We are a service company that flies for fire brigades and builds its own field equipment. Ladders stop at about the tenth floor. Above that our crews need an electric heavy-lift multirotor drone that carries rescue loads and extinguishing gear to a window, breaks the glass, holds a hose lance and shows the pilot what is inside. It flies close to walls, in gusts, smoke and spray. It starts from a street between parked cars and travels upright in a van. We will build 60 a year in our own shop and with local suppliers.

Slung loads must stay on if the power fails and drop on command. The drone must refuse to start unless it is fully rigged.

| Need | Target or limit |
|---|---|
| Slung payload | 50 kg, with jerks to 2.5 g |
| Hover with payload | 12 min, landing with 20 % charge left |
| Take-off mass with payload | 150 kg at most (our pilots' licence class) |
| Full thrust | 1.8 times the loaded weight or more |
| One rotor lost, loaded | holds height long enough to land |
| Width with rotors turning | 3.6 m at most |
| Packed for the van | 1.5 m wide, 1.6 m long, 1.95 m high at most |
| Rigging, packing, battery change | by hand, without tools |
| Weather | IP54 |
| Lance, given | DN50 line, 75 mm across its coupling |
| Window breakers, given | two, firing forward; 40 mm barrel, 0.9 kg, 24 V |
| Cost of parts and labour | 25,000 euros each |

---

**Eight rotors in a 3.6 m street**

I start with lift. I want a machine of about 79 kg ready to fly, but I size for more: 91 kg plus the payload is 141 kg, or 1,383 N. The brief also wants it to survive a lost rotor, which rules out four single rotors.

Eight rotors side by side would use the least power. With 1,430 mm propellers their ring needs a radius of 1,430 / (2 sin 22.5°) = 1,868 mm, and the machine becomes 4.9 m wide. So I stack them in pairs on four arms, 1,300 mm from the centre. The width is 2 × 919 + 1,430 = 3,268 mm, and neighbouring tips pass 408 mm apart. I pay in power. Taking each pair as one disc, hover needs 346^1.5 / √(2 × 1.225 × 1.606) = 3.2 kW, or 13 kW for four. With blade and motor losses I expect 19 kW.

Each rotor then needs about 11 N m at 1,750 to 1,880 rpm. I choose a direct-drive outrunner, because eight gearboxes would be eight more things to oil and break. A stator 149 mm across and 18 mm high, at 24 kPa in the gap, gives 24,000 × 2π × 0.0745² × 0.018 = 15 N m, with 25 N m at peak. At full power the upper rotor pulls 400 N and the lower one, in its wash, 290 N. If one rotor stops, its partner must carry 346 N alone. That takes about 19 N m at 2,300 rpm: over the rating, inside the peak, which should be enough to land.

The wound stator and magnet can are bought. We turn and mill the base, bell and shaft ourselves, which serves the cost aim and lets the motor fit our pod. Two 6003-2RS bearings carry the shaft, and thrust is taken both ways, by a screwed retainer at one end and the bell's hub at the other, since the lower motor hangs inverted.

**Packs, load and arms out of each other's way**

Two packs of 66.6 V and 44 Ah hold 5.9 kWh and weigh 28 kg. A third would bring take-off to 155 kg, over the licence limit. The load must hang under the centre, so the packs cannot go there. They stand in cages left and right of the body. The nearest cage corner is about 830 mm from a rotor axis and the blades reach 715 mm, so the cages stay out from under the discs.

The hook bolts through the floor to two channel beams. Its latch pivots ahead of the load's line, so the load (50 × 9.81 × 2.5 = 1,226 N) presses the latch on its stop and holds without power. Splayed legs on two skids leave 671 mm under the hook. A rail frame bolted to the legs carries the cages' outer sides, the camera, the lance hoop and the breakers. The breakers' axes lie 165 mm below the plane of the lower blades.

**A hinge that carries the flight load**

The arms must pack away. Swung sideways, an arm whose tube has its underside 735 mm above the ground would hit the battery cages, which reach up to 757 mm. Plug-off arms would open eight power connections at every job. So the arms fold upward, 95°, until they lean on the deck.

In flight a pair lifts with up to 690 N, 860 mm outside the pivot: 593 N m. A 10 mm lock bolt takes it 103 mm from the pivot, so it carries 5.7 kN, half in each cheek. Bending governs: 2.87 kN over 7.5 mm between bush and cheek makes about 220 MPa. Bolt and pivot pin are therefore hardened 420 stainless, ground. A leaf catch in the bolt's groove stops it from turning out. A sensor sees each bolt's tip; the four are in series, and the autopilot does not arm unless all are home.

The arm is a bought carbon tube, 70 mm with a 2 mm wall. Just outside the knuckle's spigot it sees 690 × 675 / 7,060 = 66 MPa. The knuckle and the 9.5 mm cheeks are 7075.

The centre frame is a box 76.2 mm deep: a 1.52 mm floor and a 2.28 mm deck, with the cheeks running inward as ribs. In flight the deck is squeezed and the floor stretched, by about 690 × 1,134 / 78 = 10 kN per arm where the cheeks end, so the deck with its large windows gets the thicker sheet. Carbon laminate would be lighter. Laser-cut 7075 serves the cost aim and takes clinch nuts and reamed dowel holes. Those holes are reamed through plates and cheeks together, so that dowels and not screws carry the root moment. The price is that plates and cheeks stay a numbered set.

**What 60 a year allows**

Both halves of a pod are alike, so one mould makes 480 halves a year in glass-filled nylon; it asks for draft, even 2 mm walls and leaning shut-offs. The shell is one large piece, so it is vacuum-formed in ASA over a single tool with 3° of draft, its openings routed afterwards. Cowls, guards and feet are sintered nylon; the canopy and camera bracket are printed in ASA. Pod flanks, gussets, gear frame and cages are laser-cut 5052, which bends at a radius of one thickness. Legs and rails are sawn 6061 tube, with sleeves at the M5 bolts that would crush them.

**Power and leads**

Loaded hover draws 19,000 / 66.6 = 285 A. Each pack feeds its own end of the busbars, so a bar of 25 × 3.04 mm carries about 143 A at an end, or 2.5 A/mm² beside a 6.2 mm solder hole. Eight plugs lead to the motors. Each arm has four 6 mm wires and a signal lead, which run under the pivot pin and through a foam bung into the tube; waves in the wires give the 25 mm that folding draws. Two converters make 24 V, and each feeds the autopilot separately. Autopilot and camera sit on gel dampers tuned to 20 and 16 Hz, under the rotors' 29 Hz with payload. Without it they turn at 29 × √(91 / 141) = 23 Hz, too near the autopilot's 20 Hz, so its dampers must be softer.

**Building and mending it**

Cheeks, floor, beams and hook come first, then busbars and hub board, then the deck. Skid frames, rail frame and cages go on below. The arms are built and run on the bench, pinned in, and plugged through the deck's side windows. Shell, canopy, blades and packs come last. A speed controller comes out through its pod's window after four screws, with enough slack in its leads to unplug it.

**Check against the brief**

- Payload: the hook is rated for 55 kg at 2.5 g, so 50 kg is met, and the latch's shape holds it without power; the drop on command is to be tested.
- Refusing to start: missed, and the arm locks are still to be tested. The sensors cover the four arm locks only; straps and covers are left to the crew's own check. The covers stay screwed on between jobs; the straps need switches in series with the lock sensors. What feels that a strap is drawn tight, where it sits on the cage and how its lead reaches the hub board have to be worked out. The blades have no sensors, so the autopilot first runs the motors at idle one by one, and stops if a motor's current or the vibration shows a blade folded or missing. The limits for this are to be found by test.
- Hover: 5.86 kWh × 0.8 / 19 kW = 14.8 min. Met on paper, to be flown. Emptied completely it is 18 min, so this is a short-sortie machine.
- Take-off mass: 141 kg, met. My 78.8 kg budget for the empty machine is missed: parts and harness add up to 91 kg.
- Thrust: 4 × 690 / 1,383 = 2.0, met on paper.
- One rotor lost: to be tested. The partner has little reserve for gusts. So the autopilot shifts lift to the other diagonal: at 250 N the partner needs 19 × 250 / 346 = 14 N m, inside its rating, and with as much from the counter-turning rotor on the opposite arm, the other two arms carry (1,383 − 500) / 2 = 442 N each.
- Width turning: 3.27 m, met.
- Packed: 1.29 × 1.39 × 1.76 m, met.
- By hand: met, with knobs, thumbed catches, webbing straps and plugs.
- IP54: to be tested. The bay is not sealed; it sheds spray and drains, and the live units inside are sealed or coated.
- Lance: the hoop is 80 mm inside, so the 75 mm coupling passes. Holding is missed: nothing keeps the lance from sliding or tilting, so it needs a clamp. The push of the water jet is not in my thrust figures and must be tested. Nor is the line's weight: 25 m hold 49 kg of water. It must hang from the floor below the window, as the ladder ends too low, and the drone's share of weight and push be worked out before flights with water.
- Breakers: the barrels fit their 40 mm collars, met; recoil is to be tested. So is the break itself, from beyond the blade tips, which reach 1,634 − 593 = 1,041 mm ahead of the strikers.
- View inside: missed in smoke. The camera has zoom but no thermal sensor; one with both must be chosen.
- Walls and gusts: not shown. The one obstacle radar looks forward; how the blades keep clear at the sides and rear has to be worked out, then flown in gusts.
- Cost: not costed; parts and hours must be priced against the 25,000 euros before release. Sheet-metal frame, formed shell, single pod mould and own motor housings serve it.

One more weakness: the motor feeds have no fuses of their own. Each controller cuts off a short behind it, but a chafed wire in an arm is left to the pack's fuse. Each feed needs its own fuse at the busbar, quicker than the pack's, and room for it in the bay.

The model that follows does not have the feed fuses, the strap switches, the softer dampers, the thermal camera, the lance clamp and the hose support yet. The fuses, the switches, the dampers, the camera, the blades' clearance from walls, the costing and the tests of the two autopilot functions hold up its release; the lance clamp and the hose support hold up only flights with water.

design.py (build123d, millimetres) builds the pieces and their assembly, and ends with product, the parts list, where each made piece names the folder of its shop programs. Its other words: bodies: what moves as one, the first standing still; joins: how the copies of a body hold; joints: a tree, each at 0 in the pose drawn; stops: copies that meet at the end of a range; cables: drawn only; order: each copy with the way it comes from, and how far; show: about six seconds of the product at work; bends: pressed aside as the other moves; limbs: a latch, tab or flap that bends as part of its piece; carries: the load of its use; yearly: how many are made in a year; spec: the ratings, loads, sizes and flows of such a product; drives: what moves each axis; tools: tool points with their payload; balances: it walks, flies, swims or balances; tolerances: datums, sizes and fits that matter, by piece. Part 1 of 5:

FILE: design.py
"""Coaxial eight-rotor firefighting drone, 50 kg payload. The nose points to -y."""

import functools
import math
from bisect import bisect
from itertools import accumulate

from build123d import *


# ---------------------------------------------------------------- layout
ROTOR_R = 1300                      # centre to rotor axis
ARM_Z = 770                         # arm axis above the floor
ARM_NAMES = ("front left", "front right", "rear right", "rear left")
ARM_ANGLES = (225, 315, 45, 135)
LOCK_SIDES = (-1, 1, -1, 1)         # the flank of each arm that faces its battery cage
UPPER_SENSES = (1, -1, 1, -1)       # 1: anticlockwise from above; the lower rotor turns the other way
THIN, MEDIUM, THICK = 1.52, 2.28, 3.04      # sheet gauges
K_FACTOR, SPRING_K = 0.38, 0.5      # for a bend radius of one thickness, and of four
CLEAR = {3: 3.4, 4: 4.5, 5: 5.5, 6: 6.6, 8: 9}
PITCH = {3: 0.5, 4: 0.7, 5: 0.8, 6: 1, 8: 1.25, 10: 1.5}
BOTH = (1, -1)
CORNERS = ((1, 1), (-1, 1), (-1, -1), (1, -1))

# ---------------------------------------------------------------- centre frame
BAY_H = 76.2                        # between the plates
BAY_Z, DECK_Z = ARM_Z - BAY_H / 2, ARM_Z + BAY_H / 2
FLOOR_Z, DECK_TOP = BAY_Z - THIN, DECK_Z + MEDIUM
BODY_NOSE, BODY_NOSE_W = 355, 170   # half length, and half width of the straight front
BODY_WAIST, BODY_WAIST_L = 300, 150         # the waist beside the cages
BODY_TIP, BODY_TIP_W = 578, 60      # the corners, along and across an arm
BODY_RADII = (250, 18, 120)         # front hollow, corners, waist hollow
FLOOR_INSET, DECK_INSET = 3, 9
BEAM_Y, BEAM_L, BEAM_T, BEAM_FLANGE, BEAM_BOLT_Y = 82, 580, MEDIUM, 26, 66  # payload beams
BEAM_WINDOWS, BEAM_WINDOW = (-225, -150, -75, 0, 75, 150, 225), (62, 44)
BEAM_TOP_BOLTS = (-240, -140, -40, 40, 140, 240)
HOOK_BOLT_X, CAGE_BOLT_X = 24, 277
DECK_END_WINDOW = [(-34, 112, 15), (34, 112, 15), (218, 300, 15), (-218, 300, 15)]
SPACER_AT, SPACER_FLATS, SPACER_TAP = (70, 323), 9.525, 14      # between the plates, under the deck's end strips
DECK_SIDE_WINDOW = (104, 114, 96)   # over the motors' plugs: centre x, length, width
DECK_HOLES = ((185, 56), (280, 60), (358, 60))      # lightening holes along an arm: place, diameter
DRAIN_AT, DRAIN_D = 446, 36          # under each hinge, where the saddle dams what comes in beside the cowl
GROMMET_D, HOOK_LEAD_Y = 16, -112   # harness outlets into the legs and to the hook

# ---------------------------------------------------------------- arm fold
TUBE_D, TUBE_WALL, TUBE_FROM, TUBE_TO = 70, 2, 555, 1220
PIVOT, LOCK, STOW, PIN_D = (440, 20), (534, -23), (471, 27), 10      # along the arm, above its axis
FOLD = 95                           # past upright, so that a folded arm leans on the deck
KNUCKLE_WALL, KNUCKLE_ROOF, KNUCKLE_END, KNUCKLE_HEEL = 5, 3.5, 9, 492
HEEL_RELIEF = 0.3                   # the heel stands off the floor plate, so that the lock bolt always finds its holes
KNUCKLE_WINDOW = (492, 6, 44, 30)   # centre, length, height
SPIGOT_L, SPIGOT_D, SPIGOT_BORE = 70, 65.8, 59
BUSH_D = 12
CHEEK_T, CHEEK_FROM, CHEEK_TO = 9.525, 166, 560     # the cheeks run in to the payload beams, as the frame's ribs
CHEEK_IN = BAY_H / 2 + 0.25
CHEEK_MID, CHEEK_OUT = CHEEK_IN + CHEEK_T / 2, CHEEK_IN + CHEEK_T
CHEEK_POSTS, CHEEK_POST_W, TONGUE_SCREWS = (172, 284, 408), 12, (480, 552)
CHEEK_FLOOR_SCREWS, CHEEK_DECK_SCREWS, CHEEK_TAP = CHEEK_POSTS + TONGUE_SCREWS, (*CHEEK_POSTS, 498, 534), 14
CHEEK_WINDOWS = [(a + CHEEK_POST_W / 2, b - CHEEK_POST_W / 2, 31) for a, b in zip(CHEEK_POSTS, CHEEK_POSTS[1:])] + [(418, 470, 3), (489, 519, 14)]     # from, to, top
CHEEK_SILL, CHEEK_PAD = -31, (76, 10)       # the sill is raised for the saddle's screws
DOWEL_D, DOWEL_GRIP, FRAME_DOWEL_L = 5, 0.02, 8
# The frame is first screwed together bare, in its jig, and the dowel holes are reamed through the plates into the cheeks; a second reamer eases the plates' holes.
# Plates and cheeks are then deburred and anodised, and stay together as a numbered set
CHEEK_FLOOR_DOWELS, CHEEK_DECK_DOWELS = (393, 525), (516,)      # they line up the pin holes, and take the arm's root moment off the screws
SADDLE_AT, SADDLE, SADDLE_SLOT, SADDLE_TAP = 400, (47.625, 9.525), (31, 22), 13     # the block between the cheeks that a leg stands under
SADDLE_SCREWS, SADDLE_Z = (SADDLE_AT - 17, SADDLE_AT + 17), (SADDLE[1] - BAY_H) / 2
PIN_HEAD, PIN_GROOVE = (15, 2.5), 8
LOCK_COLLAR, LOCK_KNOB, LOCK_TIP = (14, 34), (26, 12), (6, 11)
LOCK_SHANK = 2 * CHEEK_OUT + 0.4    # its shoulder seats on the anchor nut, and does not draw the cheeks together
LOCK_RUN = LOCK_SHANK + LOCK_TIP[1]
LOCK_CONE, LOCK_GROOVE, KNOB_RECESS = 4, (10, 6, 8), (18, 8)        # the catch rides up the cone and drops into the groove: diameter, from, width
LOCK_HOME = LOCK_SHANK - CHEEK_OUT  # the collar's face, across the arm
ANCHOR_LUG, ANCHOR_FOOT, ANCHOR_H = 9.5, 1.2, 8.5
CATCH_T, CATCH_R, CATCH_W, CATCH_TOOTH_W, CATCH_PRESS = 0.76, 3.1, 9, 7, 0.3       # leaf under the floor that keeps the bolt from turning out
CATCH_SCREWS, CATCH_ROOT, CATCH_EAR, CATCH_OPEN = (463, 475), 480, (504, 522, 26), 3.5      # the thumb's ear: from, to, reach
CATCH_Y = LOCK_HOME + LOCK_GROOVE[1] + LOCK_GROOVE[2] / 2
SENSOR, SENSOR_AT, SENSOR_SCREW, SENSOR_GAP = (26, 8, 24), 527, 8, 1.5      # it sees the tip of a lock bolt that is home
SENSOR_Y = LOCK_RUN - LOCK_HOME + SENSOR_GAP + SENSOR[1] / 2
TONGUE_FROM, TONGUE_BEND, TONGUE_TO, TONGUE_W, TONGUE_TIP_W, TONGUE_RISE = 468, 579, 603, 106, 70, 9
COWL_FROM, COWL_SCREWS, COWL_W = 484, (505, 567), 76
ARM_SLOT_W, SHELL_SLOT_FROM = 78.6, 414
FLAP_FROM, FLAP, FLAP_GLUED = 372, (120, 98, 1.5), 22
LINER = (84, 63)                    # length and bore of the sleeve inside the tube, under the pod's clamps
BUNG_AT, BUNG_T, BUNG_SLIT = 578, 5, 1      # in the spigot's bore
HARNESS_CLAMP_AT, HARNESS_Z = 232, (4, -5)      # along the arm; heights of the power wires and of the signal lead
PIVOT_BACK = BAY_H / 2 - PIVOT[1]
DECK_SLOT_FROM = PIVOT[0] - (PIVOT_BACK - (PIVOT_BACK + MEDIUM) * math.cos(math.radians(FOLD))) / math.sin(math.radians(FOLD))

# ---------------------------------------------------------------- pod; x from the rotor axis outward
POD_ROWS = ((-320, 38.4, 38.4, 2), (-290, 39, 39, 2), (-255, 45, 42, 2.2), (-216, 56, 51, 2.8), (-178, 65, 60, 3.5),
            (-140, 69, 65, 3.9), (-95, 71, 68, 4), (-20, 67, 68, 4), (40, 66, 67, 4), (95, 65, 64, 3.8))     # x, half height, half width, fullness
POD_WALL, POD_NOSE_R = 2, 38
POD_SEAT, POD_SEAT_Z = (65, 53), 70.4       # oval collars under the motor plates: half axes, height
POD_SCREWS = ((55, 48), (-72, 54), (-176, 43))
POD_BOSS_D, POD_POCKET_D = 12.6, 8.6
POD_ROOT_R = 1.2                    # in the corners where collars, bosses and pocket floors meet the wall
SHUT_OFF = (7, 5)                   # the mould's core runs on past the collars and the neck: how far at the parting, and the lean of its end
COLLAR_X, COLLAR_Z, COLLAR_D, COLLAR_H = -306, 43.5, 14, 6
COLLAR_BAND = (40, 20)              # radius, width
NOSE_WINDOW = (81, 29, 40)          # from x, half height, half width
CAP_FROM, CAP_H, CAP_T, CAP_SCREW = 67, 69, 2, (27, 22)
LAMP_D, LAMP_STEM = 24, 16
FLANK_Y = 38.1                      # the inner face of the side plates
FLANK_OUT = FLANK_Y + THICK
FLANK_OUTLINE = ((-184, 48), (-160, 57), (-100, 60), (40, 59), (63, 53), (63, 29))
FLANK_NOSE, FLANK_TAB_IN = 79, 19
CLAMP_X, CLAMP_T, CLAMP_BOLT_Z, CLAMP_H = (-150, -92), 12.7, 50, 112
POD_DOWEL_L, POD_DOWEL_FROM = 16, 31        # one in each clamp, through the tube's wall: they set the rotor axes upright
MOUNT_LUG_X, MOUNT_LUG, MOUNT_SCREW_Z = 34, (12, 9), 53
MOUNT_Z, MOUNT_T, MOUNT_OVAL, MOUNT_BOSS_D, MOUNT_BORE, MOUNT_FOOT = 70.5, 3, (66, 54), 84, 48, 47
ESC_X, ESC_L, ESC_H, ESC_OUT, ESC_FIN = -54, 200, 82, 76, 9
ESC_SCREWS, ESC_SEAT = ((-121, 31), (22, 31)), 10       # counterbored from outside
ESC_BLOCK = (-28, 26, 26, 24)       # socket block on its back: centre x, length, height, depth
PHASE_PLUG, FEED_PLUG, PLUG_NOSE = (12, 20, 11), (22, 20, 11), 6        # across, deep, high; the nose goes into the socket

# ---------------------------------------------------------------- motor; z from its mounting face
MOTOR_Z, MOTOR_D, MOTOR_H = 81, 162, 84
MOTOR_BOLT_R, MOTOR_WAY_D = 33, 14
BASE_FOOT_D, BASE_D, BASE_CONE_H, BASE_T = 112, 157, 7, 9.5
BASE_VENTS, BASE_VENT_R, BASE_SPOKE = 18, (44, 75.5), 3.5
BASE_WINDOW_R, BASE_BOLT_RIB = (24.5, 40.5), 14     # cable and air ways between the bolts
NECK_D, NECK_STEP_D, NECK_FLAT, NECK_H = 42, 45, 20, 62
BEARING, BEARING_RING, BEARING_Z = (17, 35, 10), 22.8, (6, 52)      # two 6003-2RS
NECK_BORE, BEARING_GRIP = 32.5, 0.02
STATOR_D, STATOR_Z, STATOR_H, STATOR_SLOTS = 149, 29, 18, 36
STATOR_ROOT, STATOR_YOKE, STATOR_TOOTH, STATOR_SHOE = 62.5, 3, 4.6, (1.5, 10.4)
COIL, CARRIER_WALL, CARRIER_SPOKE = (9.5, 10.6, STATOR_H + 7), 2, 4
BACK_IRON, MAGNET = (2.3, STATOR_H + 2), (2.2, 9.4, STATOR_H)
CAN_FROM, CAN_TO, CAN_WALL, POLES = 11, 75, 1.2, 42
BELL_Z, BELL_SKIN, BELL_HUB_D = 72, 1.5, 22.5
BELL_SPIGOT_Z, BELL_SPIGOT_R, BELL_SPIGOT_WALL = 67, MOTOR_D / 2 - CAN_WALL - 0.05, 2       # the unbroken ring that the can is bonded on
BELL_VENTS, BELL_POCKET_R, BELL_RIB = 16, (41, BELL_SPIGOT_R - BELL_SPIGOT_WALL), 2.5
BELL_VENT, CAN_TAB_W = (85, 25, 6), 21.8    # scallops through the rim: radius of their centres, diameter, height
BELL_KIDNEY = (25, 42, 22)          # lightening pockets beside the blade bolts: place, length, width
SHAFT_HEAD, SHAFT_BORE, SHAFT_GRIP, RETAINER = (23, 2.5), (12.5, 52), 0.045, (22, 3)

# ---------------------------------------------------------------- propeller, 1430 mm (56 in)
BLADE_PIVOT, BLADE_T, BLADE_EYE, BLADE_SHANK, BLADE_FOLD = 30, 12, 17, 24, 90      # folding hub
HUB_POST_D, HUB_PILOT, HUB_WASHER, HUB_PLATE, HUB_RIB_L = 14, 2, (32, 1), (96, 62, 4), 56
HUB_GAP, HUB_RIB_Z = BLADE_T + 2 * HUB_WASHER[1], 5
# radius, leading edge, trailing edge, their heights, thickness
BLADE_ROWS = ((78, 22, -22, 0, 0, 10.5), (112, 26, -28, 0, 0, 10.5), (165, 36, -50, 5, -11, 11), (230, 40, -68, 8, -20, 10), (320, 40, -55, 7, -15, 8),
              (450, 35, -37, 4, -9, 6), (580, 27, -23, 1, -6, 4.5), (665, 19, -12, -2, -5, 3), (715, 7, -7, -4, -5, 1.5))

# ---------------------------------------------------------------- shell and canopy
SHELL_WALL, SHELL_DRAFT, SHELL_EDGE_R, SHELL_RIM = 2, 3, 7, FLOOR_Z + 0.5
POST_H = 14                         # clinch standoffs under the shell
SHELL_TOP = DECK_Z + POST_H + SHELL_WALL
SHELL_FLAT_R, SHELL_FALL = 360, 2.5         # the top falls away toward the arms, by degrees
SHELL_NOTCH, SHELL_HATCH = (104, 330), (-138, 314, 104)     # nose notch: width, depth to y; hatch under the canopy: centre y, length, width
LOCK_HOLE_D = 17
COAMING = (4, 4)                    # width and height of the rims that keep water out of the hatch and the sockets' windows
BEZEL_T, BEZEL_THROAT = 4, (28, 1.6)        # the throat: depth, wall
BEZEL_OUTER = [(73, 0), (56, 34, 10), (56, 97, 17)]
BEZEL_INNER = [(50, 0), (41, 31, 6), (41, 84, 6)]
# y, half width at foot and at neck, neck height, half width of the cap, cap's lower edge, height
CANOPY_ROWS = ((-349, 61, 61, 42, 72, 52, 74), (-290, 82, 80, 32, 92, 54, 93), (-230, 101, 97, 36, 109, 64, 107), (-150, 115, 107, 50, 119, 80, 116),
               (-60, 115, 107, 50, 119, 80, 116), (36, 100, 94, 40, 104, 62, 94))
CANOPY_WALL, CANOPY_TABS = 2, ((124, -180), (126, -66))
PILOT_Z, PILOT_D, PILOT_SCREW_X = 850, 26, 22
GUARD_X, GUARD, GUARD_SCREW = 217, (150, 86, 7), (203, 58)
SHELL_SCREW = (110, 320)
SOCKET_X, SOCKET, SOCKET_SCREW_Y, SOCKET_Z, PLUG_Z = 258, (35, 64), 41, 845, 867
SOCKET_SEAL = (0.4, 1.5)            # rubber collar on a socket's coaming: grip, thickness
RTK_AT, RTK, RTK_WAY_D = (196, 112), (27, 70), 16
STOP_Y, STOP_STEM = 280, (16, 26)   # the stop button, behind the canopy

# ---------------------------------------------------------------- landing gear
LEG_TOP, LEG_RAKE, LEG_SPLAY = (279, 285), 18, 13
LEG_W, LEG_D, LEG_WALL, LEG_L = 34.925, 25.4, 1.6, 738
LEG_SLOTS, LEG_SLOT = (122, 280, 332, 385, 437, 490, 542, 595, 700), (30, 13)       # measured down the leg
LEG_PORTS, LEG_PORT = (26, 227, 700), (27, 19)
LEG_TOP_BOLTS, LEG_RAIL_BOLTS, LEG_AERIAL_BOLT, LEG_BAR_BOLT, LEG_FOOT_BOLT = (26, 56), (227, 189), 360, 670, 725
SKID_D, SKID_WALL, SKID_Z, SKID_STRAIGHT, SKID_BEND_R, SKID_RISE, SKID_TIP = 28.575, 1.4, 21, 1130, 130, 18, 80
FOOT_L, FOOT_PLUG, FOOT_BORE, FOOT_MOUTH = 32, 42, 29.6, 1.5
SKID_CAP = (38, 58, 48)             # diameter, length, depth on the tube
LEG_DROP = (FLOOR_Z - SKID_Z) / math.cos(math.radians(LEG_RAKE))
SKID_X = LEG_TOP[0] + LEG_DROP * math.tan(math.radians(LEG_SPLAY))
SKID_Y = LEG_TOP[1] + LEG_DROP * math.sin(math.radians(LEG_RAKE))
CROSSBAR, KEY_HOLE_D = (25.4, 12.7), 10
CRUSH_SLEEVE = (5.3, 7.938, 8.2)     # bore, outside, its hole; it keeps a bolt from crushing a tube
FRAME_BAR, FRAME_X, FRAME_ARM_W, FRAME_PAD, FRAME_BOLT = (240, 266), 330, 34, (84, 164), (225, 253)
EAR_W, EAR_L = 46, 66
RAIL, RAIL_WALL, RAIL_L, RAIL_Z = 25.4, 1.6, 1260, 471
RAIL_TOP, RAIL_UNDER = RAIL_Z + RAIL / 2, RAIL_Z - RAIL / 2
KNEE_Z, GUSSET_X, GUSSET_BOLTS, GUSSET_H = 497, (286, 353), (298, 340), 72
STRUT_W, STRUT_FOOT = 20, 12        # the gusset runs on as a strut to the cage's bolt, and braces the leg fore and aft
RAIL_FRONT = LEG_TOP[1] + (FLOOR_Z - KNEE_Z) * math.tan(math.radians(LEG_RAKE)) - LEG_D / 2 / math.cos(math.radians(LEG_RAKE)) - THICK
RAIL_Y = RAIL_FRONT - RAIL / 2
RAIL_PLUG_X, RAIL_PLUG_HOLE, RAIL_VENT_D, RAIL_HANGERS = 614, 3.2, 4, (-288, -274)
RAIL_PLUG_PLAY = 0.6                # in the tube's raw bore, with powder at its mouth; a screw holds the plug

# ---------------------------------------------------------------- battery cages
CAGE_X, CAGE_Z, CAGE_HALF = (310, 644), (516, 757), 133
CAGE_WINDOW_X, CAGE_WINDOW_Z, CAGE_WINDOW_R = (334, 617), (540, 749), 9
BRACE, BRACE_W, BRACE_BEAD, BRACE_BEAD_DEPTH = ((330, 752), (604, 552)), 50, 24, 1
CAGE_FLANGE_IN = 264
STAY, STAY_X, STAY_BOLTS = 15.875, 568, (528, 590)
BATTERY, BATTERY_TERMINAL_X = (300, 250, 224), 560
STRAP_Y, STRAP = 72, (25, 1.5)

# ---------------------------------------------------------------- nose equipment
GIMBAL_Y, GIMBAL_Z, BALL_R = -450, 342, 48
GIMBAL_PLATE, GIMBAL_PLATE_Z, GIMBAL_FEET = (132, 96, 4), 416, (56, 38)
GIMBAL_DAMPER = (12, 9, 11)         # diameter, height, waist
HOOD_TOP, HOOD_WALL, HOOD_BOTTOM, HOOD_W, HOOD_WING, HOOD_Y = 432, 3, 299, 74, 122, (-505, -374)
HOOD_SCREWS = ((0, -497), (0, -392))
BRACKET_W, BRACKET_NOSE, BRACKET_BOLT_X = 152, -508, 25
HOOP_R, HOOP_T, HOOP_W, HOOP_Z = 40, 3.5, 19.05, 533        # passes the coupling of a DN50 lance
HOOP_HINGE, HOOP_EYE_R, HOOP_LUG, HOOP_SCREW_X, HOOP_FOOT, HOOP_OPEN = (-52, 497), 8.5, (5.5, 6), 72, (84, 494, 508), 113
HOOP_BASE = (164, 4)
BREAKER_X, BREAKER_Z, BREAKER_D, BREAKER_MUZZLE = 395, 433, 40, -455
HOLDER_T, HOLDER_D, HOLDER_LUG, HOLDER_BOLTS, HOLDER_TOP = 15.875, 51, 18, (375, 403), 497
RADAR_Y, RADAR, RADAR_Z, RADAR_SCREW_X = -322, (76, 20, 48), 783, 26
PANEL_W, PANEL_FOOT, PANEL_TOP, PANEL_BOLT = 104, 26, 817, (24, -305)
SWITCH_AT, SWITCH_D, PROBE_Y = (41, 747), 8, -343
PROBE_LEAD_Z, LEAD_HOLE_D = 750, 12
HOOK, HOOK_PIVOT, HOOK_OPEN = (68, 60, 56), (-2, 696.5), 80       # the pivot lies ahead of the load's line, so that the load holds the latch shut
HOOK_SLOT, LATCH_T, LATCH_SEAT, LATCH_TOE = (12, 19), 10, 682, -9

# ---------------------------------------------------------------- electrics
BUS_L, BUS_W, BUS_Y, BUS_POST_X, BUS_POST = 330, 25, 15, 152, (20, 20)
BUS_Z = BAY_Z + BUS_POST[1]
MOTOR_PORTS, CONVERTER_PORT, BUS_PIN_Y, BUS_PIN_D = (58, 82, 106, 130), 12, 9, 6
BUS_PORTS = [s * x for x in (CONVERTER_PORT, *MOTOR_PORTS) for s in BOTH]
PORT, PORT_PLUG_H = (17, 36, 13), 15
HUB_AT, HUB, HUB_POST_H = (0, -220), (170, 112, 1.6), 10
HUB_SCREWS = [(sx * 79, sy * 50) for sx, sy in CORNERS] + [(0, 14), (0, -32)]
# the hub's sockets: x, y from the board's middle
HUB_PORTS = {"hook": (-34, 47), "stop": (0, 47), "radio": (36, 47), "autopilot motors": (-21, 29), "autopilot buses": (0, 29), "autopilot payload": (21, 29),
             "height radar": (-58, -47), "probe": (-30, -47), "radar": (-12, -47), "pilot camera": (8, -47), "switch": (30, -47), "gimbal": (58, -47),
             **{name.format(side): (s * x, y) for s, side in zip(BOTH, ("right", "left")) for name, (x, y) in {
                 "pack {}": (58, 47), "rear {} lock": (17, 47), "autopilot supply {}": (40, 29), "supply {}": (76, 34), "rear {}": (76, 18), "front {}": (76, 2),
                 "breaker {}": (76, -14), "front {} lock": (76, -30)}.items()}}
CONVERTER_AT, CONVERTER, CONVERTER_SCREW = (52, 228), (74, 74, 26), 30
RADIO_AT, RADIO, RADIO_SCREW = (0, 145), (70, 55, 18), 28
PILOT_UNIT_Y, AUTOPILOT, AUTOPILOT_FEET = -31, (56, 64, 26), (38, 18)
DAMPER = (12, 18, 7)                # diameter, height, waist
AUTOPILOT_SOCKETS = (-20, -10, 0, 10, 20)
FUSE_X, FUSE_Y, FUSE_D, FUSE_Z = 24, (92, 140), 14, 775


# ================================================================ sketches and bodies that many pieces share
def turned(angle, x, y):
    """The point (x, y) turned about the origin."""
    c, s = math.cos(math.radians(angle)), math.sin(math.radians(angle))
    return x * c - y * s, x * s + y * c


def outline(points, plane=Plane.XY):
    """A closed outline; a third number rounds that corner."""
    with BuildSketch(plane) as sketch:
        Polygon(*[p[:2] for p in points], align=None)
        for p in points:
            if len(p) > 2:
                fillet(sketch.vertices().sort_by_distance((p[0], p[1], 0))[0], p[2])
    return sketch.sketch


def symmetric(points):
    """Points on the right, followed by their mirror images on the left."""
    return [*points, *[(-p[0], *p[1:]) for p in reversed(points)]]


def spun(points):
    """A half section (radius, z) for a revolve about Z."""
    return outline(points, Plane.XZ)


def facing(point, way):
    """The place of a screw, nut or hole whose +Z points that way."""
    return Location(Plane(origin=point, z_dir=way))


UP, DOWN = (0, 0, 1), (0, 0, -1)
ON_FLOOR = (Align.CENTER, Align.CENTER, Align.MIN)
HANGING = (Align.CENTER, Align.CENTER, Align.MAX)


def allowance(angle, t, r=None):
    """Flat length of a bend whose inside radius is one thickness, or r in spring strip."""
    return math.radians(abs(angle)) * (r + SPRING_K * t if r else (1 + K_FACTOR) * t)


def setback(angle, t, r=None):
    """From a bend's outer corner to its bend line in the flat."""
    return ((r or t) + t) * math.tan(math.radians(abs(angle)) / 2) - allowance(angle, t, r) / 2


def folded(blank, t, bends, r=None):
    """Sheet metal: a flat blank with its bends (point on the line, way to the flange, angle up), the outermost first."""
    sheet = Solid.extrude(blank.faces()[0], (0, 0, t))
    for point, way, angle in bends:
        way, zone = Vector(*way, 0), allowance(angle, t, r)
        start = Vector(*point, 0) - way * zone / 2
        hinge = Axis(start + Vector(0, 0, (r or t) + t if angle > 0 else -(r or t)), way.cross(Vector(UP)))
        base = sheet.split(Plane(start, z_dir=way), Keep.BOTTOM)
        flanges = sheet.split(Plane(start + way * zone, z_dir=way), Keep.TOP)
        roots = [f for f in base.faces() if abs((f.center() - start).dot(way)) < 1e-4 and f.normal_at().dot(way) > 0.99]
        knees = [Solid.revolve(f, abs(angle), hinge if angle > 0 else hinge.reverse()) for f in roots]
        flanges = flanges if isinstance(flanges, list) else flanges.solids()
        sheet = base.fuse(*knees, *[f.translate(-way * zone).rotate(hinge, angle) for f in flanges]).clean().solid()
    return sheet


def pod_section(x, high, wide, n, slope):
    """Half a pod section: from -high to high on the parting plane, wide above it, of fullness n, leaning in by the draft."""
    lean = min(slope * wide, 0.6 * high)
    turns = [k * math.pi / 400 for k in range(401)]
    rise = [abs(math.sin(t)) ** (2 / n) if 0 < k < 400 else 0 for k, t in enumerate(turns)]
    fine = [Vector(x, (high - lean * r) * math.copysign(abs(math.cos(t)) ** (2 / n), math.cos(t)), wide * r) for t, r in zip(turns, rise)]
    run = [0, *accumulate((b - a).length for a, b in zip(fine, fine[1:]))]
    spots = [(bisect(run, s := run[-1] * k / 12) - 1, s) for k in range(1, 12)]
    points = [fine[0], *(fine[i] + (fine[i + 1] - fine[i]) * ((s - run[i]) / (run[i + 1] - run[i])) for i, s in spots), fine[-1]]
    ways = [Vector(0, -lean, way * wide).normalized() * (run[-1] / 12) for way in BOTH]
    return Wire([Edge.make_spline(points, ways, parameters=list(range(13)), scale=False), Edge.make_line(fine[-1], fine[0])])


def evenly(rows, count=34):
    """Rows at even steps, on curves through the given ones that never overshoot them."""
    steps = [math.hypot(b[0] - a[0], max(abs(b[1] - a[1]), abs(b[2] - a[2]))) for a, b in zip(rows, rows[1:])]
    rates = [[(v - u) / h for u, v in zip(a, b)] for a, b, h in zip(rows, rows[1:], steps)]
    slopes = [rates[0], *([2 * p * q / (p + q) if p * q > 0 else 0 for p, q in zip(a, b)] for a, b in zip(rates, rates[1:])), rates[-1]]
    for i in range(count):
        s, k = i * sum(steps) / (count - 1), 0
        while k < len(steps) - 1 and s > steps[k]:
            s, k = s - steps[k], k + 1
        t, h = s / steps[k], steps[k]
        yield [(1 + 2 * t) * (1 - t) ** 2 * a + t * (1 - t) ** 2 * h * p + t * t * (3 - 2 * t) * b + t * t * (t - 1) * h * q
               for a, b, p, q in zip(rows[k], rows[k + 1], slopes[k], slopes[k + 1])]


@functools.cache
def pod_body(inset=0.0, below=0.0):
    """Half a pod, its parting plane on XY, a skin of inset taken off; below: how far it reaches past the parting and the neck."""
    rows = [(x, high - inset, wide - inset + below, n) for x, high, wide, n in POD_ROWS]
    (tip, high, wide, n), r = rows.pop(), POD_NOSE_R - inset
    nose = [(tip - POD_NOSE_R + r * math.sin(a), high - r * (1 - math.cos(a)), wide - r * (1 - math.cos(a)), n) for a in map(math.radians, range(0, 85, 12))]
    rows = list(evenly([(rows[0][0] - below, *rows[0][1:]), *rows[1:], *nose]))
    slope = math.tan(math.radians(1.5))
    steep = [min(math.hypot(1, (b[1] - a[1]) / (b[0] - a[0])), 4) for a, b in zip([rows[0], *rows], [*rows[1:], rows[-1]])]
    return Solid.make_loft([Pos(0, 0, -below) * pod_section(*row, slope * s) for row, s in zip(rows, steep)])


def body_outline(inset=0.0, z=0.0):
    """The centre body's plan: a star with a corner at each arm."""
    front, tip, waist = BODY_RADII
    quarter = [(BODY_WAIST, BODY_WAIST_L, waist), (*turned(45, BODY_TIP, -BODY_TIP_W), tip), (*turned(45, BODY_TIP, BODY_TIP_W), tip), (BODY_NOSE_W, BODY_NOSE, front)]
    rear = symmetric(quarter)
    with BuildSketch(Plane.XY.offset(z)) as plan:
        add(outline(rear + [(-x, -y, r) for x, y, r in rear]))
        if inset:
            offset(amount=-inset)
    return plan.sketch


def at_arms(points):
    """Points given along and across an arm, on both sides of all four."""
    return [turned(angle, r, side * across) for angle in ARM_ANGLES for r, across in points for side in BOTH]


def fourfold(x, y):
    return [(sx * x, sy * y) for sx, sy in CORNERS]


# ================================================================ standard parts
def socket_screw(d, length, head, key, depth):
    """A screw with that head section and a hexagon socket; the shank points to -Z."""
    tip = min(0.12 * d, 0.6)
    with BuildPart() as screw:
        revolve(spun([(0, -length), (d / 2 - tip, -length), (d / 2, tip - length), *head, (0, head[-1][1])]), Axis.Z)
        with BuildSketch(Plane.XY.offset(head[-1][1])):
            RegularPolygon(key / 2, 6, major_radius=False)
        extrude(amount=-depth, mode=Mode.SUBTRACT)
    return screw.part


@functools.cache
def make_button_screw(d, length):
    across, high, key = {3: (5.7, 1.65, 2), 4: (7.6, 2.2, 2.5), 5: (9.5, 2.75, 3), 6: (10.5, 3.3, 4), 8: (14, 4.4, 5)}[d]
    return socket_screw(d, length, [(d / 2, 0), (across / 2, 0), (across / 2, 0.15 * high), (0.42 * across, 0.55 * high), (0.24 * across, high)], key, 0.6 * high)


@functools.cache
def make_cap_screw(d, length):
    across, key = {3: (5.5, 2.5), 4: (7, 3), 5: (8.5, 4), 6: (10, 5)}[d]
    return socket_screw(d, length, [(d / 2, 0), (across / 2, 0), (across / 2, 0.9 * d), (0.45 * across, d)], key, 0.55 * d)


def make_countersunk_screw(d, length):
    return socket_screw(d, length, [(d / 2, -0.62 * d), (1.12 * d, 0)], 0.625 * d, 0.44 * d)


def make_tapping_screw(d, length):
    with BuildPart() as screw:
        revolve(spun([(0, -length), (0.1 * d, -length), (d / 2, 0.8 * d - length), (d / 2, 0), (0.95 * d, 0), (0.95 * d, 0.48 * d), (0.62 * d, 0.83 * d), (0, 0.83 * d)]), Axis.Z)
        with Locations(Pos(0, 0, 0.83 * d), Pos(0, 0, 0.83 * d) * Rot(0, 0, 90)):
            Box(d, 0.22 * d, 0.9 * d, mode=Mode.SUBTRACT)
    return screw.part


@functools.cache
def make_nut(d, flats, high, collar=0.0):
    with BuildPart() as nut:
        with BuildSketch():
            RegularPolygon(flats / 2, 6, major_radius=False)
        extrude(amount=high)
        if collar:
            Cone(0.48 * flats, 0.4 * flats, high + collar, align=ON_FLOOR)
        Hole(d / 2)
    return nut.part


def make_lock_nut(d):
    return make_nut(d, *{4: (7, 3.2, 1.8), 5: (8, 4.7, 1.5), 6: (10, 5.2, 1.8)}[d])


def make_ring(bore, outside, z0, z1):
    with BuildPart() as ring:
        revolve(spun([(bore / 2, z0), (outside / 2, z0), (outside / 2, z1), (bore / 2, z1)]), Axis.Z)
    return ring.part


CLINCH = {3: (4.2, 6.3, 1.5), 4: (5.4, 7.9, 2), 5: (6.4, 8.7, 2), 6: (8.7, 11, 4)}      # shank, body, height


def make_clinch_nut(d):
    shank, body, high = CLINCH[d]
    with BuildPart() as nut:
        revolve(spun([(d / 2, -0.9), (shank / 2, -0.9), (shank / 2, 0), (body / 2, 0), (body / 2, high), (d / 2, high)]), Axis.Z)
    return nut.part


def make_anchor_nut():
    """Two-lug anchor nut; its lugs lie along X."""
    with BuildPart() as nut:
        with BuildSketch():
            SlotOverall(2 * ANCHOR_LUG + 8, 11)
            with PolarLocations(ANCHOR_LUG, 2):
                Circle(1.6, mode=Mode.SUBTRACT)
        extrude(amount=ANCHOR_FOOT)
        Cylinder(5, ANCHOR_H, align=ON_FLOOR)
        with Locations(facing((0, 0, 0), DOWN)):
            CounterBoreHole(LOCK_TIP[0] / 2, LOCK_TIP[0] / 2 + 0.15, 2.2)
    return nut.part


def make_e_clip():
    with BuildPart() as clip:
        with BuildSketch():
            Circle(PIN_GROOVE)
            Circle(PIN_GROOVE / 2, mode=Mode.SUBTRACT)
            Polygon((0, -3.3), (9, -4.6), (9, 4.6), (0, 3.3), align=None, mode=Mode.SUBTRACT)
        extrude(amount=1)
    return clip.part


def make_dowel(d, length):
    with BuildPart() as pin:
        Cylinder(d / 2, length, align=ON_FLOOR)
        chamfer(pin.edges().filter_by(GeomType.CIRCLE), 0.4)
    return pin.part


def make_grommet():
    with BuildPart() as grommet:
        r = GROMMET_D / 2
        revolve(spun([(r - 2.5, -2), (r, -2), (r + 1.2, 0), (r, 0), (r, THIN), (r + 2, THIN), (r + 2, THIN + 2), (r - 2.5, THIN + 2)]), Axis.Z)
    return grommet.part


def make_blanking_grommet():
    """Its flange lies on XY."""
    with BuildPart() as grommet:
        r = LOCK_HOLE_D / 2
        revolve(spun([(0, 0), (r - 2, 0), (r - 2, -7), (r, -7), (r + 1, -5), (r + 0.2, -SHELL_WALL - 0.4), (r + 0.2, 0), (r + 2.5, 0), (r + 2, 1.2), (0, 1.5)]), Axis.Z)
    return grommet.part


def make_lead_grommet():
    """Slit grommet that closes on one thin lead."""
    with BuildPart() as grommet:
        r = LEAD_HOLE_D / 2
        revolve(spun([(1.25, -2), (r, -2), (r + 1.2, 0), (r, 0), (r, THIN), (r + 1.5, THIN), (r + 1.5, THIN + 1.5), (1.25, THIN + 1.5)]), Axis.Z)
    return grommet.part


def make_damper(d, h, waist):
    """Silicone gel bobbin with an M4 stud below and an M4 socket above."""
    with BuildPart() as damper:
        r, core = d / 2, waist / 2
        revolve(spun([(0, -10), (2, -10), (2, 0), (r, 0), (r, 1.5), (core, h / 6 + 1), (core, 2 * h / 3 - 1), (r, h - 1.5), (r, h), (2, h), (2, h - 6), (0, h - 6)]), Axis.Z)
    return damper.part


# ================================================================ centre frame
FLOOR_SCREW_POINTS = at_arms([(r, CHEEK_MID) for r in CHEEK_FLOOR_SCREWS])
SPACER_POINTS = fourfold(*SPACER_AT)
DECK_SCREW_POINTS = at_arms([(r, CHEEK_MID) for r in CHEEK_DECK_SCREWS]) + [(x, s * BEAM_BOLT_Y) for x in BEAM_TOP_BOLTS for s in BOTH] + SPACER_POINTS
PANEL_BOLT_POINTS = [(s * PANEL_BOLT[0], PANEL_BOLT[1]) for s in BOTH]
HUB_POINTS = [(HUB_AT[0] + x, HUB_AT[1] + y) for x, y in HUB_SCREWS]
UNIT_SCREW_POINTS = [(s * CONVERTER_AT[0] + k * CONVERTER_SCREW, CONVERTER_AT[1]) for s in BOTH for k in BOTH] + [(RADIO_AT[0] + k * RADIO_SCREW, RADIO_AT[1]) for k in BOTH]
AUTOPILOT_POINTS = [(x, PILOT_UNIT_Y + y) for x, y in fourfold(*AUTOPILOT_FEET)]
CANOPY_POINTS = [(s * x, y) for x, y in CANOPY_TABS for s in BOTH]
GUARD_POINTS = fourfold(*GUARD_SCREW)
SHELL_POINTS = fourfold(*SHELL_SCREW)
POST_POINTS = CANOPY_POINTS + GUARD_POINTS + SHELL_POINTS
RTK_POINTS = [(s * RTK_AT[0], RTK_AT[1]) for s in BOTH]
GROMMET_POINTS = fourfold(*LEG_TOP) + [(0, HOOK_LEAD_Y)]
CATCH_POINTS = [turned(angle, r, side * CATCH_Y) for angle, side in zip(ARM_ANGLES, LOCK_SIDES) for r in CATCH_SCREWS]
SENSOR_POINTS = [turned(angle, SENSOR_AT + s * SENSOR_SCREW, -side * SENSOR_Y) for angle, side in zip(ARM_ANGLES, LOCK_SIDES) for s in BOTH]
FLOOR_DOWEL_POINTS, DECK_DOWEL_POINTS = (at_arms([(r, CHEEK_MID) for r in places]) for places in (CHEEK_FLOOR_DOWELS, CHEEK_DECK_DOWELS))
# hole diameter: places
FLOOR_HOLES = {CLEAR[5]: FLOOR_SCREW_POINTS + SPACER_POINTS + fourfold(HOOK_BOLT_X, BEAM_BOLT_Y) + fourfold(CAGE_BOLT_X, BEAM_BOLT_Y) + fourfold(*FRAME_BOLT) + fourfold(BUS_POST_X, BUS_Y) + [(0, PROBE_Y)],
               CLEAR[4]: PANEL_BOLT_POINTS + UNIT_SCREW_POINTS, CLEAR[3]: SENSOR_POINTS, GROMMET_D: GROMMET_POINTS,
               DRAIN_D: [turned(angle, DRAIN_AT, 0) for angle in ARM_ANGLES]}
SOCKET_POINTS = fourfold(SOCKET_X, SOCKET_SCREW_Y)
HARNESS_POINTS = [turned(angle, HARNESS_CLAMP_AT, 0) for angle in ARM_ANGLES]
FUSE_POINTS = [(s * FUSE_X, FUSE_Y[0] + 8) for s in BOTH]
POST_D = {3: 4.2, 4: 7.1}


def floor_blank():
    with BuildSketch() as blank:
        add(body_outline(FLOOR_INSET))
        for d, points in FLOOR_HOLES.items():
            with Locations(points):
                Circle(d / 2, mode=Mode.SUBTRACT)
        for angle, side in zip(ARM_ANGLES, LOCK_SIDES):     # notches for the catches' teeth
            with Locations(Rot(0, 0, angle) * Pos(LOCK[0] - 1, side * (CATCH_Y + 5))):
                RectangleRounded(8, CATCH_TOOTH_W + 12, 1, mode=Mode.SUBTRACT)
    return blank.sketch


def make_floor_plate():
    # Floor and deck are 7075 sheet, the flanges of the frame's box
    with BuildPart() as plate:
        extrude(floor_blank(), THIN)
        with Locations(HUB_POINTS):
            Hole(POST_D[3] / 2)
        with Locations(CATCH_POINTS):
            Hole(CLINCH[3][0] / 2)
        with Locations(FLOOR_DOWEL_POINTS):
            Hole((DOWEL_D + DOWEL_GRIP) / 2)
    return plate.part


def deck_blank():
    with BuildSketch() as blank:
        add(body_outline(DECK_INSET))
        with PolarLocations(DECK_SLOT_FROM + 100, 4, start_angle=45):
            RectangleRounded(200, 2 * CHEEK_IN, 0.2, mode=Mode.SUBTRACT)
        for r, d in DECK_HOLES:
            with PolarLocations(r, 4, start_angle=45):
                Circle(d / 2, mode=Mode.SUBTRACT)
        with PolarLocations(0, 2):
            add(outline(DECK_END_WINDOW), mode=Mode.SUBTRACT)
        with PolarLocations(DECK_SIDE_WINDOW[0], 2):
            RectangleRounded(*DECK_SIDE_WINDOW[1:], 30, mode=Mode.SUBTRACT)
        with PolarLocations(SOCKET_X, 2):
            RectangleRounded(SOCKET[0] - 4, SOCKET[1] - 4, 4, mode=Mode.SUBTRACT)
        with Locations((0, RADAR_Y - 27)):
            RectangleRounded(PANEL_W + 4, 60, 2, mode=Mode.SUBTRACT)
        with Locations(DECK_SCREW_POINTS):
            Circle(CLEAR[5] / 2, mode=Mode.SUBTRACT)
        with Locations(AUTOPILOT_POINTS + SOCKET_POINTS + HARNESS_POINTS + FUSE_POINTS):
            Circle(CLEAR[4] / 2, mode=Mode.SUBTRACT)
        with Locations(RTK_POINTS):
            Circle(RTK_WAY_D / 2, mode=Mode.SUBTRACT)
    return blank.sketch


def make_deck_plate():
    with BuildPart() as plate:
        extrude(deck_blank(), MEDIUM)
        with Locations(POST_POINTS):
            Hole(POST_D[4] / 2)
        with Locations(DECK_DOWEL_POINTS):
            Hole((DOWEL_D + DOWEL_GRIP) / 2)
    return plate.part


BEAM_LINE = BAY_H / 2 - setback(90, BEAM_T)
BEAM_BENDS = [((0, s * BEAM_LINE), (0, s), 90) for s in BOTH]
BEAM_FLOOR_BOLTS = (-CAGE_BOLT_X, -HOOK_BOLT_X, HOOK_BOLT_X, CAGE_BOLT_X)


def beam_blank():
    """The web lies on XY; +Y is the flange under the deck."""
    flange_at = BEAM_LINE - setback(90, BEAM_T)
    with BuildSketch() as blank:
        RectangleRounded(BEAM_L, 2 * (flange_at + BEAM_FLANGE), 3)
        with Locations([(x, 0) for x in BEAM_WINDOWS]):
            SlotOverall(*BEAM_WINDOW, mode=Mode.SUBTRACT)
        row = flange_at + BEAM_Y - BEAM_BOLT_Y
        with Locations([(x, row) for x in BEAM_TOP_BOLTS] + [(x, -row) for x in BEAM_FLOOR_BOLTS]):
            Circle(CLINCH[5][0] / 2, mode=Mode.SUBTRACT)
    return blank.sketch


def make_payload_beam():
    with BuildPart() as beam:
        add(folded(beam_blank(), BEAM_T, BEAM_BENDS))
    return beam.part


def make_frame_spacer():
    """Ties an end strip of the deck, which the arms compress in flight, to the floor plate."""
    with BuildPart() as spacer:
        with BuildSketch():
            RegularPolygon(SPACER_FLATS / 2, 6, major_radius=False)
        extrude(amount=BAY_H)
        with Locations(facing((0, 0, 0), DOWN), Pos(0, 0, BAY_H)):
            Hole(2.5, SPACER_TAP)
    return spacer.part


# ================================================================ arm fold; x from the aircraft's centre, along the arm
ANCHORS = (Pos(*LOCK) * Rot(0, 0, 90), Pos(*STOW))
ANCHOR_POINTS = [tuple((at * Pos(s * ANCHOR_LUG, 0)).position)[:2] for at in ANCHORS for s in BOTH]


def cheek_windows():
    with BuildSketch() as windows:
        for start, end, top in CHEEK_WINDOWS:
            Polygon((start, CHEEK_SILL), (end, CHEEK_SILL), (end, top), (start, top), align=None)
        with Locations((SADDLE_AT, CHEEK_SILL)):
            Trapezoid(*CHEEK_PAD, 45, align=(Align.CENTER, Align.MIN), mode=Mode.SUBTRACT)
        fillet(windows.vertices(), 6)
    return windows.sketch


def on_edges(floor, deck):
    """Places on a cheek's lower and upper edge."""
    return [facing((r, s * BAY_H / 2, 0), (0, s, 0)) for s, places in ((-1, floor), (1, deck)) for r in places]


def make_cheek():
    """Lies on XY, y up, z along the hinge. The lock bolt passes through both cheeks into an anchor nut."""
    with BuildPart() as cheek:
        with BuildSketch():
            with Locations(((CHEEK_FROM + CHEEK_TO) / 2, 0)):
                Rectangle(CHEEK_TO - CHEEK_FROM, BAY_H)
            add(cheek_windows(), mode=Mode.SUBTRACT)
        extrude(amount=CHEEK_T / 2, both=True)
        with Locations(PIVOT, LOCK, STOW):
            Hole(PIN_D / 2)
        with Locations(ANCHOR_POINTS):
            Hole(1.5)
        with Locations([(r, SADDLE_Z) for r in SADDLE_SCREWS]):
            Hole(CLEAR[5] / 2)
        with Locations(on_edges(CHEEK_FLOOR_SCREWS, CHEEK_DECK_SCREWS)):
            Hole(2.5, CHEEK_TAP)
        with Locations(on_edges(CHEEK_FLOOR_DOWELS, CHEEK_DECK_DOWELS)):
            Hole((DOWEL_D - DOWEL_GRIP) / 2, FRAME_DOWEL_L)
    return cheek.part


def saddle_slot():
    with BuildSketch() as slot:
        SlotOverall(*SADDLE_SLOT, rotation=90)
    return slot.sketch


SADDLE_HOLES = [facing((r - SADDLE_AT, s * CHEEK_IN, 0), (0, s, 0)) for r in SADDLE_SCREWS for s in BOTH]


def make_leg_saddle():
    """Spaces the cheeks, and hands a leg's thrust on to them; the slot clears the leg's grommet."""
    with BuildPart() as saddle:
        Box(SADDLE[0], 2 * CHEEK_IN, SADDLE[1])
        extrude(saddle_slot(), SADDLE[1], both=True, mode=Mode.SUBTRACT)
        with Locations(SADDLE_HOLES):
            Hole(2.5, SADDLE_TAP)
    return saddle.part


def knuckle_side():
    """The knuckle's flank: round about the pivot, sloping down to the heel that stops on the floor plate."""
    half, heel = BAY_H / 2, HEEL_RELIEF - BAY_H / 2
    with BuildSketch() as side:
        Polygon((PIVOT[0], half), PIVOT, (PIVOT[0] + turned(225, PIVOT_BACK, 0)[0], PIVOT[1] + turned(225, PIVOT_BACK, 0)[1]),
                (KNUCKLE_HEEL, heel), (TUBE_FROM, heel), (TUBE_FROM, half), align=None)
        with Locations(PIVOT):
            Circle(PIVOT_BACK)
    return side.sketch


KNUCKLE_POCKET_TO = TUBE_FROM - KNUCKLE_END
KNUCKLE_ROOF_FROM, KNUCKLE_BORE_FROM = PIVOT[0] + 2, KNUCKLE_POCKET_TO - 8


def knuckle_way(to):
    """The cable way, open below and toward the body."""
    with BuildSketch() as way:
        with Locations((to - 100, 0)):
            RectangleRounded(200, BAY_H - 2 * KNUCKLE_WALL, 10)
    return way.sketch


def knuckle_window():
    with BuildSketch() as window:
        with Locations(KNUCKLE_WINDOW[:2]):
            SlotOverall(*KNUCKLE_WINDOW[2:])
    return window.sketch


def make_knuckle():
    half = BAY_H / 2
    with BuildPart() as knuckle:
        extrude(Plane.XZ * knuckle_side(), half, both=True)
        with BuildSketch(Plane.YZ.offset(TUBE_FROM)):
            Circle(SPIGOT_D / 2)
        extrude(amount=SPIGOT_L)
        chamfer(knuckle.edges().sort_by(Axis.X)[-1], 1)
        extrude(Plane.XY.offset(-half) * knuckle_way(KNUCKLE_POCKET_TO), BAY_H - KNUCKLE_ROOF, mode=Mode.SUBTRACT)
        extrude(knuckle_way(KNUCKLE_ROOF_FROM), half, mode=Mode.SUBTRACT)
        with BuildSketch(Plane.YZ.offset(KNUCKLE_BORE_FROM)):
            Circle(SPIGOT_BORE / 2)
        extrude(amount=SPIGOT_L + 20, mode=Mode.SUBTRACT)
        with BuildSketch(Plane.XZ):
            add(knuckle_window())
            with Locations(PIVOT, LOCK):
                Circle(BUSH_D / 2)
        extrude(amount=half, both=True, mode=Mode.SUBTRACT)
        with Locations([(x, 0, half) for x in COWL_SCREWS]):
            Hole(1.5, 15)
    return knuckle.part


PIN_L = 2 * CHEEK_OUT + 4
PIN_GROOVE_AT, PIN_GROOVE_W = 2 * CHEEK_OUT + 0.2, 1.05


def pivot_pin_section(stock=0.0):
    r, (head, high), groove = PIN_D / 2 - 0.015 + stock, PIN_HEAD, -PIN_GROOVE_AT
    return [(0, -PIN_L), (r - 0.8, -PIN_L), (r, 0.8 - PIN_L), (r, groove - PIN_GROOVE_W), (PIN_GROOVE / 2, groove - PIN_GROOVE_W), (PIN_GROOVE / 2, groove), (r, groove),
            (r, 0), (head / 2, 0), (head / 2, high - 0.5), (head / 2 - 0.5, high), (0, high)]


def make_pivot_pin():
    with BuildPart() as pin:
        revolve(spun(pivot_pin_section()), Axis.Z)
    return pin.part


def lock_bolt_section(stock=0.0):
    r, tip, (collar, neck), (knob, grip) = PIN_D / 2 - 0.03 + stock, LOCK_TIP[0] / 2, LOCK_COLLAR, LOCK_KNOB
    return [(0, -LOCK_RUN), (tip - 0.6, -LOCK_RUN), (tip, 0.6 - LOCK_RUN), (tip, -LOCK_SHANK), (r - 1, -LOCK_SHANK), (r, 2 - LOCK_SHANK), (r, 0), (collar / 2, LOCK_CONE), (collar / 2, neck),
            (knob / 2 - 1, neck), (knob / 2, neck + 1), (knob / 2, neck + grip - 1), (knob / 2 - 1, neck + grip), (0, neck + grip)]


def make_lock_bolt():
    groove, start, wide = LOCK_GROOVE
    with BuildPart() as bolt:
        revolve(spun(lock_bolt_section()), Axis.Z)
        add(make_ring(groove, LOCK_KNOB[0], start, start + wide), mode=Mode.SUBTRACT)
        with Locations((0, 0, LOCK_COLLAR[1] + LOCK_KNOB[1])):
            Hole(KNOB_RECESS[0] / 2, KNOB_RECESS[1])
    return bolt.part


CATCH_BACK = setback(90, CATCH_T, CATCH_R)
CATCH_LINE = LOCK[0] + CATCH_T / 2 - CATCH_BACK
CATCH_BENDS = [((CATCH_LINE, 0), (1, 0), 90)]

def catch_blank(hand):
    """The tooth at its end is bent up into the bolt's groove; the ear stands out beside the shell."""
    (start, end, reach), wide, tooth = CATCH_EAR, CATCH_W / 2, CATCH_TOOTH_W / 2
    heel, tip = CATCH_SCREWS[0] - 5, CATCH_LINE - CATCH_BACK + ARM_Z + LOCK[1] - LOCK_GROOVE[0] / 2 + CATCH_PRESS - FLOOR_Z + CATCH_T
    points = [(heel, wide, 2), (heel, -wide, 2), (end, -wide), (end + 4, -tooth), (tip, -tooth, 0.4), (tip, tooth, 0.4), (end, tooth, 2), (end, reach, 4), (start, reach, 4), (start, wide, 3)]
    with BuildSketch() as blank:
        add(outline([(p[0], hand * p[1], *p[2:]) for p in points[::hand]]))
        with Locations([(r, 0) for r in CATCH_SCREWS]):
            Circle(CLEAR[3] / 2, mode=Mode.SUBTRACT)
    return blank.sketch


def make_lock_catch(hand):
    with BuildPart() as catch:
        add(folded(catch_blank(hand), CATCH_T, CATCH_BENDS, CATCH_R))
    return catch.part


def make_lock_catch_right():
    return make_lock_catch(1)


def make_lock_catch_left():
    return make_lock_catch(-1)


def make_lock_sensor():
    """Potted flat proximity switch; it stands on its edge."""
    with BuildPart() as sensor:
        Box(*SENSOR, align=ON_FLOOR)
        chamfer(sensor.edges().group_by(Axis.Z)[-1], 1)
        with Locations([facing((s * SENSOR_SCREW, 0, 0), DOWN) for s in BOTH]):
            Hole(1.5, 8)
    return sensor.part


TONGUE_BENDS = [((TONGUE_BEND, 0), (1, 0), TONGUE_RISE)]


def tongue_blank():
    """Doubler under the floor where the knuckle lands; its turned-up tip guards the tube's root."""
    wide, tip = TONGUE_W / 2, TONGUE_TIP_W / 2
    with BuildSketch() as blank:
        side = [(TONGUE_FROM, wide, 6), (TONGUE_BEND - 18, wide, 6), (TONGUE_BEND - 5, tip), (TONGUE_TO, tip, 8)]
        add(outline(side + [(p[0], -p[1], *p[2:]) for p in reversed(side)]))
        with Locations([(r, s * CHEEK_MID) for r in TONGUE_SCREWS for s in BOTH]):
            Circle(CLEAR[5] / 2, mode=Mode.SUBTRACT)
        with Locations((sum(TONGUE_SCREWS) / 2, 0)):
            RectangleRounded(56, 56, 14, mode=Mode.SUBTRACT)
    return blank.sketch


def make_tongue():
    with BuildPart() as tongue:
        add(folded(tongue_blank(), THICK, TONGUE_BENDS))
    return tongue.part


POD_DOWELS = [(ROTOR_R + x, s) for x, s in zip(CLAMP_X, (-1, 1))]      # along the arm; from below or above


def make_arm_tube():
    """Its three holes are drilled in one jig, so that the cowl's screw clocks the pod's dowels to the knuckle."""
    with BuildPart() as tube:
        with BuildSketch(Plane.YZ.offset(TUBE_FROM)):
            Circle(TUBE_D / 2)
            Circle(TUBE_D / 2 - TUBE_WALL, mode=Mode.SUBTRACT)
        extrude(amount=TUBE_TO - TUBE_FROM)
        with Locations((COWL_SCREWS[1], 0, TUBE_D / 2)):
            Hole(CLEAR[3] / 2, 5)
        with Locations([facing((r, 0, s * TUBE_D / 2), (0, 0, s)) for r, s in POD_DOWELS]):
            Hole((DOWEL_D + DOWEL_GRIP) / 2, 5)
    return tube.part


LINER_HOLES = [facing((s * SPIGOT_D / 2, 0, TUBE_TO - r), (s, 0, 0)) for r, s in POD_DOWELS]


def make_tube_liner():
    """Keeps the pod's clamps from crushing the tube; x points up."""
    with BuildPart() as liner:
        add(make_ring(LINER[1], SPIGOT_D, 0, LINER[0]))
        chamfer(liner.edges().filter_by(GeomType.CIRCLE).group_by(SortBy.RADIUS)[-1].sort_by(Axis.Z)[-1], 0.6)
        with Locations(LINER_HOLES):
            Hole(CLEAR[5] / 2, 4)
    return liner.part


def flap_blank():
    """Roofs the shell's slot behind the cowl; the folding arm lifts it."""
    with BuildSketch() as blank:
        RectangleRounded(*FLAP[:2], 8, align=(Align.MIN, Align.CENTER))
    return blank.sketch


def make_hinge_flap():
    with BuildPart() as flap:
        extrude(flap_blank(), FLAP[2])
    return flap.part


def wire_ways(slit):
    """An arm's four power wires side by side, its signal lead under them, and the slit that they are laid in through."""
    power, signal = HARNESS_Z
    with BuildSketch() as ways:
        with Locations((0, power)):
            SlotOverall(27.2, 6.2)
        with Locations((0, signal)):
            Circle(2.1)
        with Locations((0, power)):
            Rectangle(slit, SPIGOT_BORE, align=(Align.CENTER, Align.MAX))
    return ways.sketch


def bung_blank():
    """Closed-cell foam, bedded in sealant with its wires: it grips them, and keeps the tube from leading water into the body."""
    with BuildSketch() as blank:
        Circle(SPIGOT_BORE / 2 - 0.1)
        add(wire_ways(BUNG_SLIT), mode=Mode.SUBTRACT)
    return blank.sketch


def make_tube_bung():
    with BuildPart() as bung:
        extrude(bung_blank(), BUNG_T)
    return bung.part


def make_harness_clamp():
    """Hangs under the deck; its two jaws swing open, and snap shut on an arm's wires. The arm's axis is X."""
    power, signal = HARNESS_Z
    with BuildPart() as clamp:
        with BuildSketch(Plane.YZ):
            add(outline(symmetric([(5, signal - 4, 2), (17, power - 5, 3), (17, power + 6, 3), (6, power + 10), (6, BAY_H / 2)])))
            add(wire_ways(0.4), mode=Mode.SUBTRACT)
        extrude(amount=6, both=True)
        with Locations((0, 0, BAY_H / 2)):
            Hole(2, 11)
    return clamp.part


COWL_SEAT = BAY_H / 2 + 3


def make_cowl():
    """Closes the shell's slot over the knuckle, and folds with the arm."""
    top = lambda r: SHELL_TOP - ARM_Z - (r - SHELL_FLAT_R) * math.tan(math.radians(SHELL_FALL))
    end = BODY_TIP - 4
    with BuildPart() as cowl:
        extrude(outline([(COWL_FROM, BAY_H / 2), (TUBE_FROM + 0.5, BAY_H / 2), (TUBE_FROM + 0.5, 6), (end + 2, 6), (end, top(end), SHELL_EDGE_R), (COWL_FROM, top(COWL_FROM), 3)], Plane.XZ), COWL_W / 2, both=True)
        with BuildSketch(Plane.YZ.offset(TUBE_FROM)):
            Circle(TUBE_D / 2)
        extrude(amount=40, mode=Mode.SUBTRACT)
        with BuildSketch(Plane.XY.offset(BAY_H / 2)):
            with Locations([((COWL_FROM + TUBE_FROM) / 2, s * 21) for s in BOTH]):
                RectangleRounded(TUBE_FROM - COWL_FROM - 8, 27, 4)
        extrude(amount=6, mode=Mode.SUBTRACT)
        with Locations([(x, 0, COWL_SEAT + 20) for x in COWL_SCREWS]):
            CounterBoreHole(CLEAR[3] / 2, 3.3, 20, 30)
    return cowl.part


# ================================================================ pod
FLANK_LINE = FLANK_NOSE - setback(90, THICK)
FLANK_BENDS = [((FLANK_LINE, 0), (1, 0), -90)]
FLANK_TAB_AT = FLANK_LINE - setback(90, THICK) + FLANK_OUT     # flat x of the tab's point on the pod's centre plane
FLANK_TAPS = [(x, s * z) for x, z in POD_SCREWS for s in BOTH]
ESC_POINTS = [(x, s * z) for x, z in ESC_SCREWS for s in BOTH]
FLANK_TAB_TAPS = [(FLANK_TAB_AT - CAP_SCREW[0], s * CAP_SCREW[1]) for s in BOTH]


def flank_blank(taps=True):
    """The pod frame's side plate, its inner face on XY; the tab at the nose carries the cap."""
    side = [(*p, 5) for p in FLANK_OUTLINE[:-1]] + [(*FLANK_OUTLINE[-1], 2), (FLANK_TAB_AT - FLANK_TAB_IN, FLANK_OUTLINE[-1][1], 3)]
    with BuildSketch() as blank:
        add(outline(side + [(x, -y, r) for x, y, r in reversed(side)]))
        with Locations((-30, 0)):
            RectangleRounded(84, 72, 14, mode=Mode.SUBTRACT)
        with Locations((sum(CLAMP_X) / 2, 0), (42, 0)):
            SlotOverall(46, 34, rotation=90, mode=Mode.SUBTRACT)
        with Locations((CLAMP_X[0] - 14, 0)):
            SlotOverall(68, 22, rotation=90, mode=Mode.SUBTRACT)
        with Locations([(x, s * CLAMP_BOLT_Z) for x in CLAMP_X for s in BOTH] + fourfold(MOUNT_LUG_X, MOUNT_SCREW_Z)):
            Circle(CLEAR[5] / 2, mode=Mode.SUBTRACT)
        with Locations(ESC_POINTS):
            Circle(CLINCH[4][0] / 2, mode=Mode.SUBTRACT)
        if taps:
            with Locations(FLANK_TAPS + FLANK_TAB_TAPS):
                Circle(1.5, mode=Mode.SUBTRACT)
    return blank.sketch


def make_pod_flank():
    with BuildPart() as flank:
        add(folded(flank_blank(), THICK, FLANK_BENDS))
    return flank.part


SLIT, CLAMP_RELIEF = 2, (36, 27.5, 14)        # lightening holes: up, across, diameter
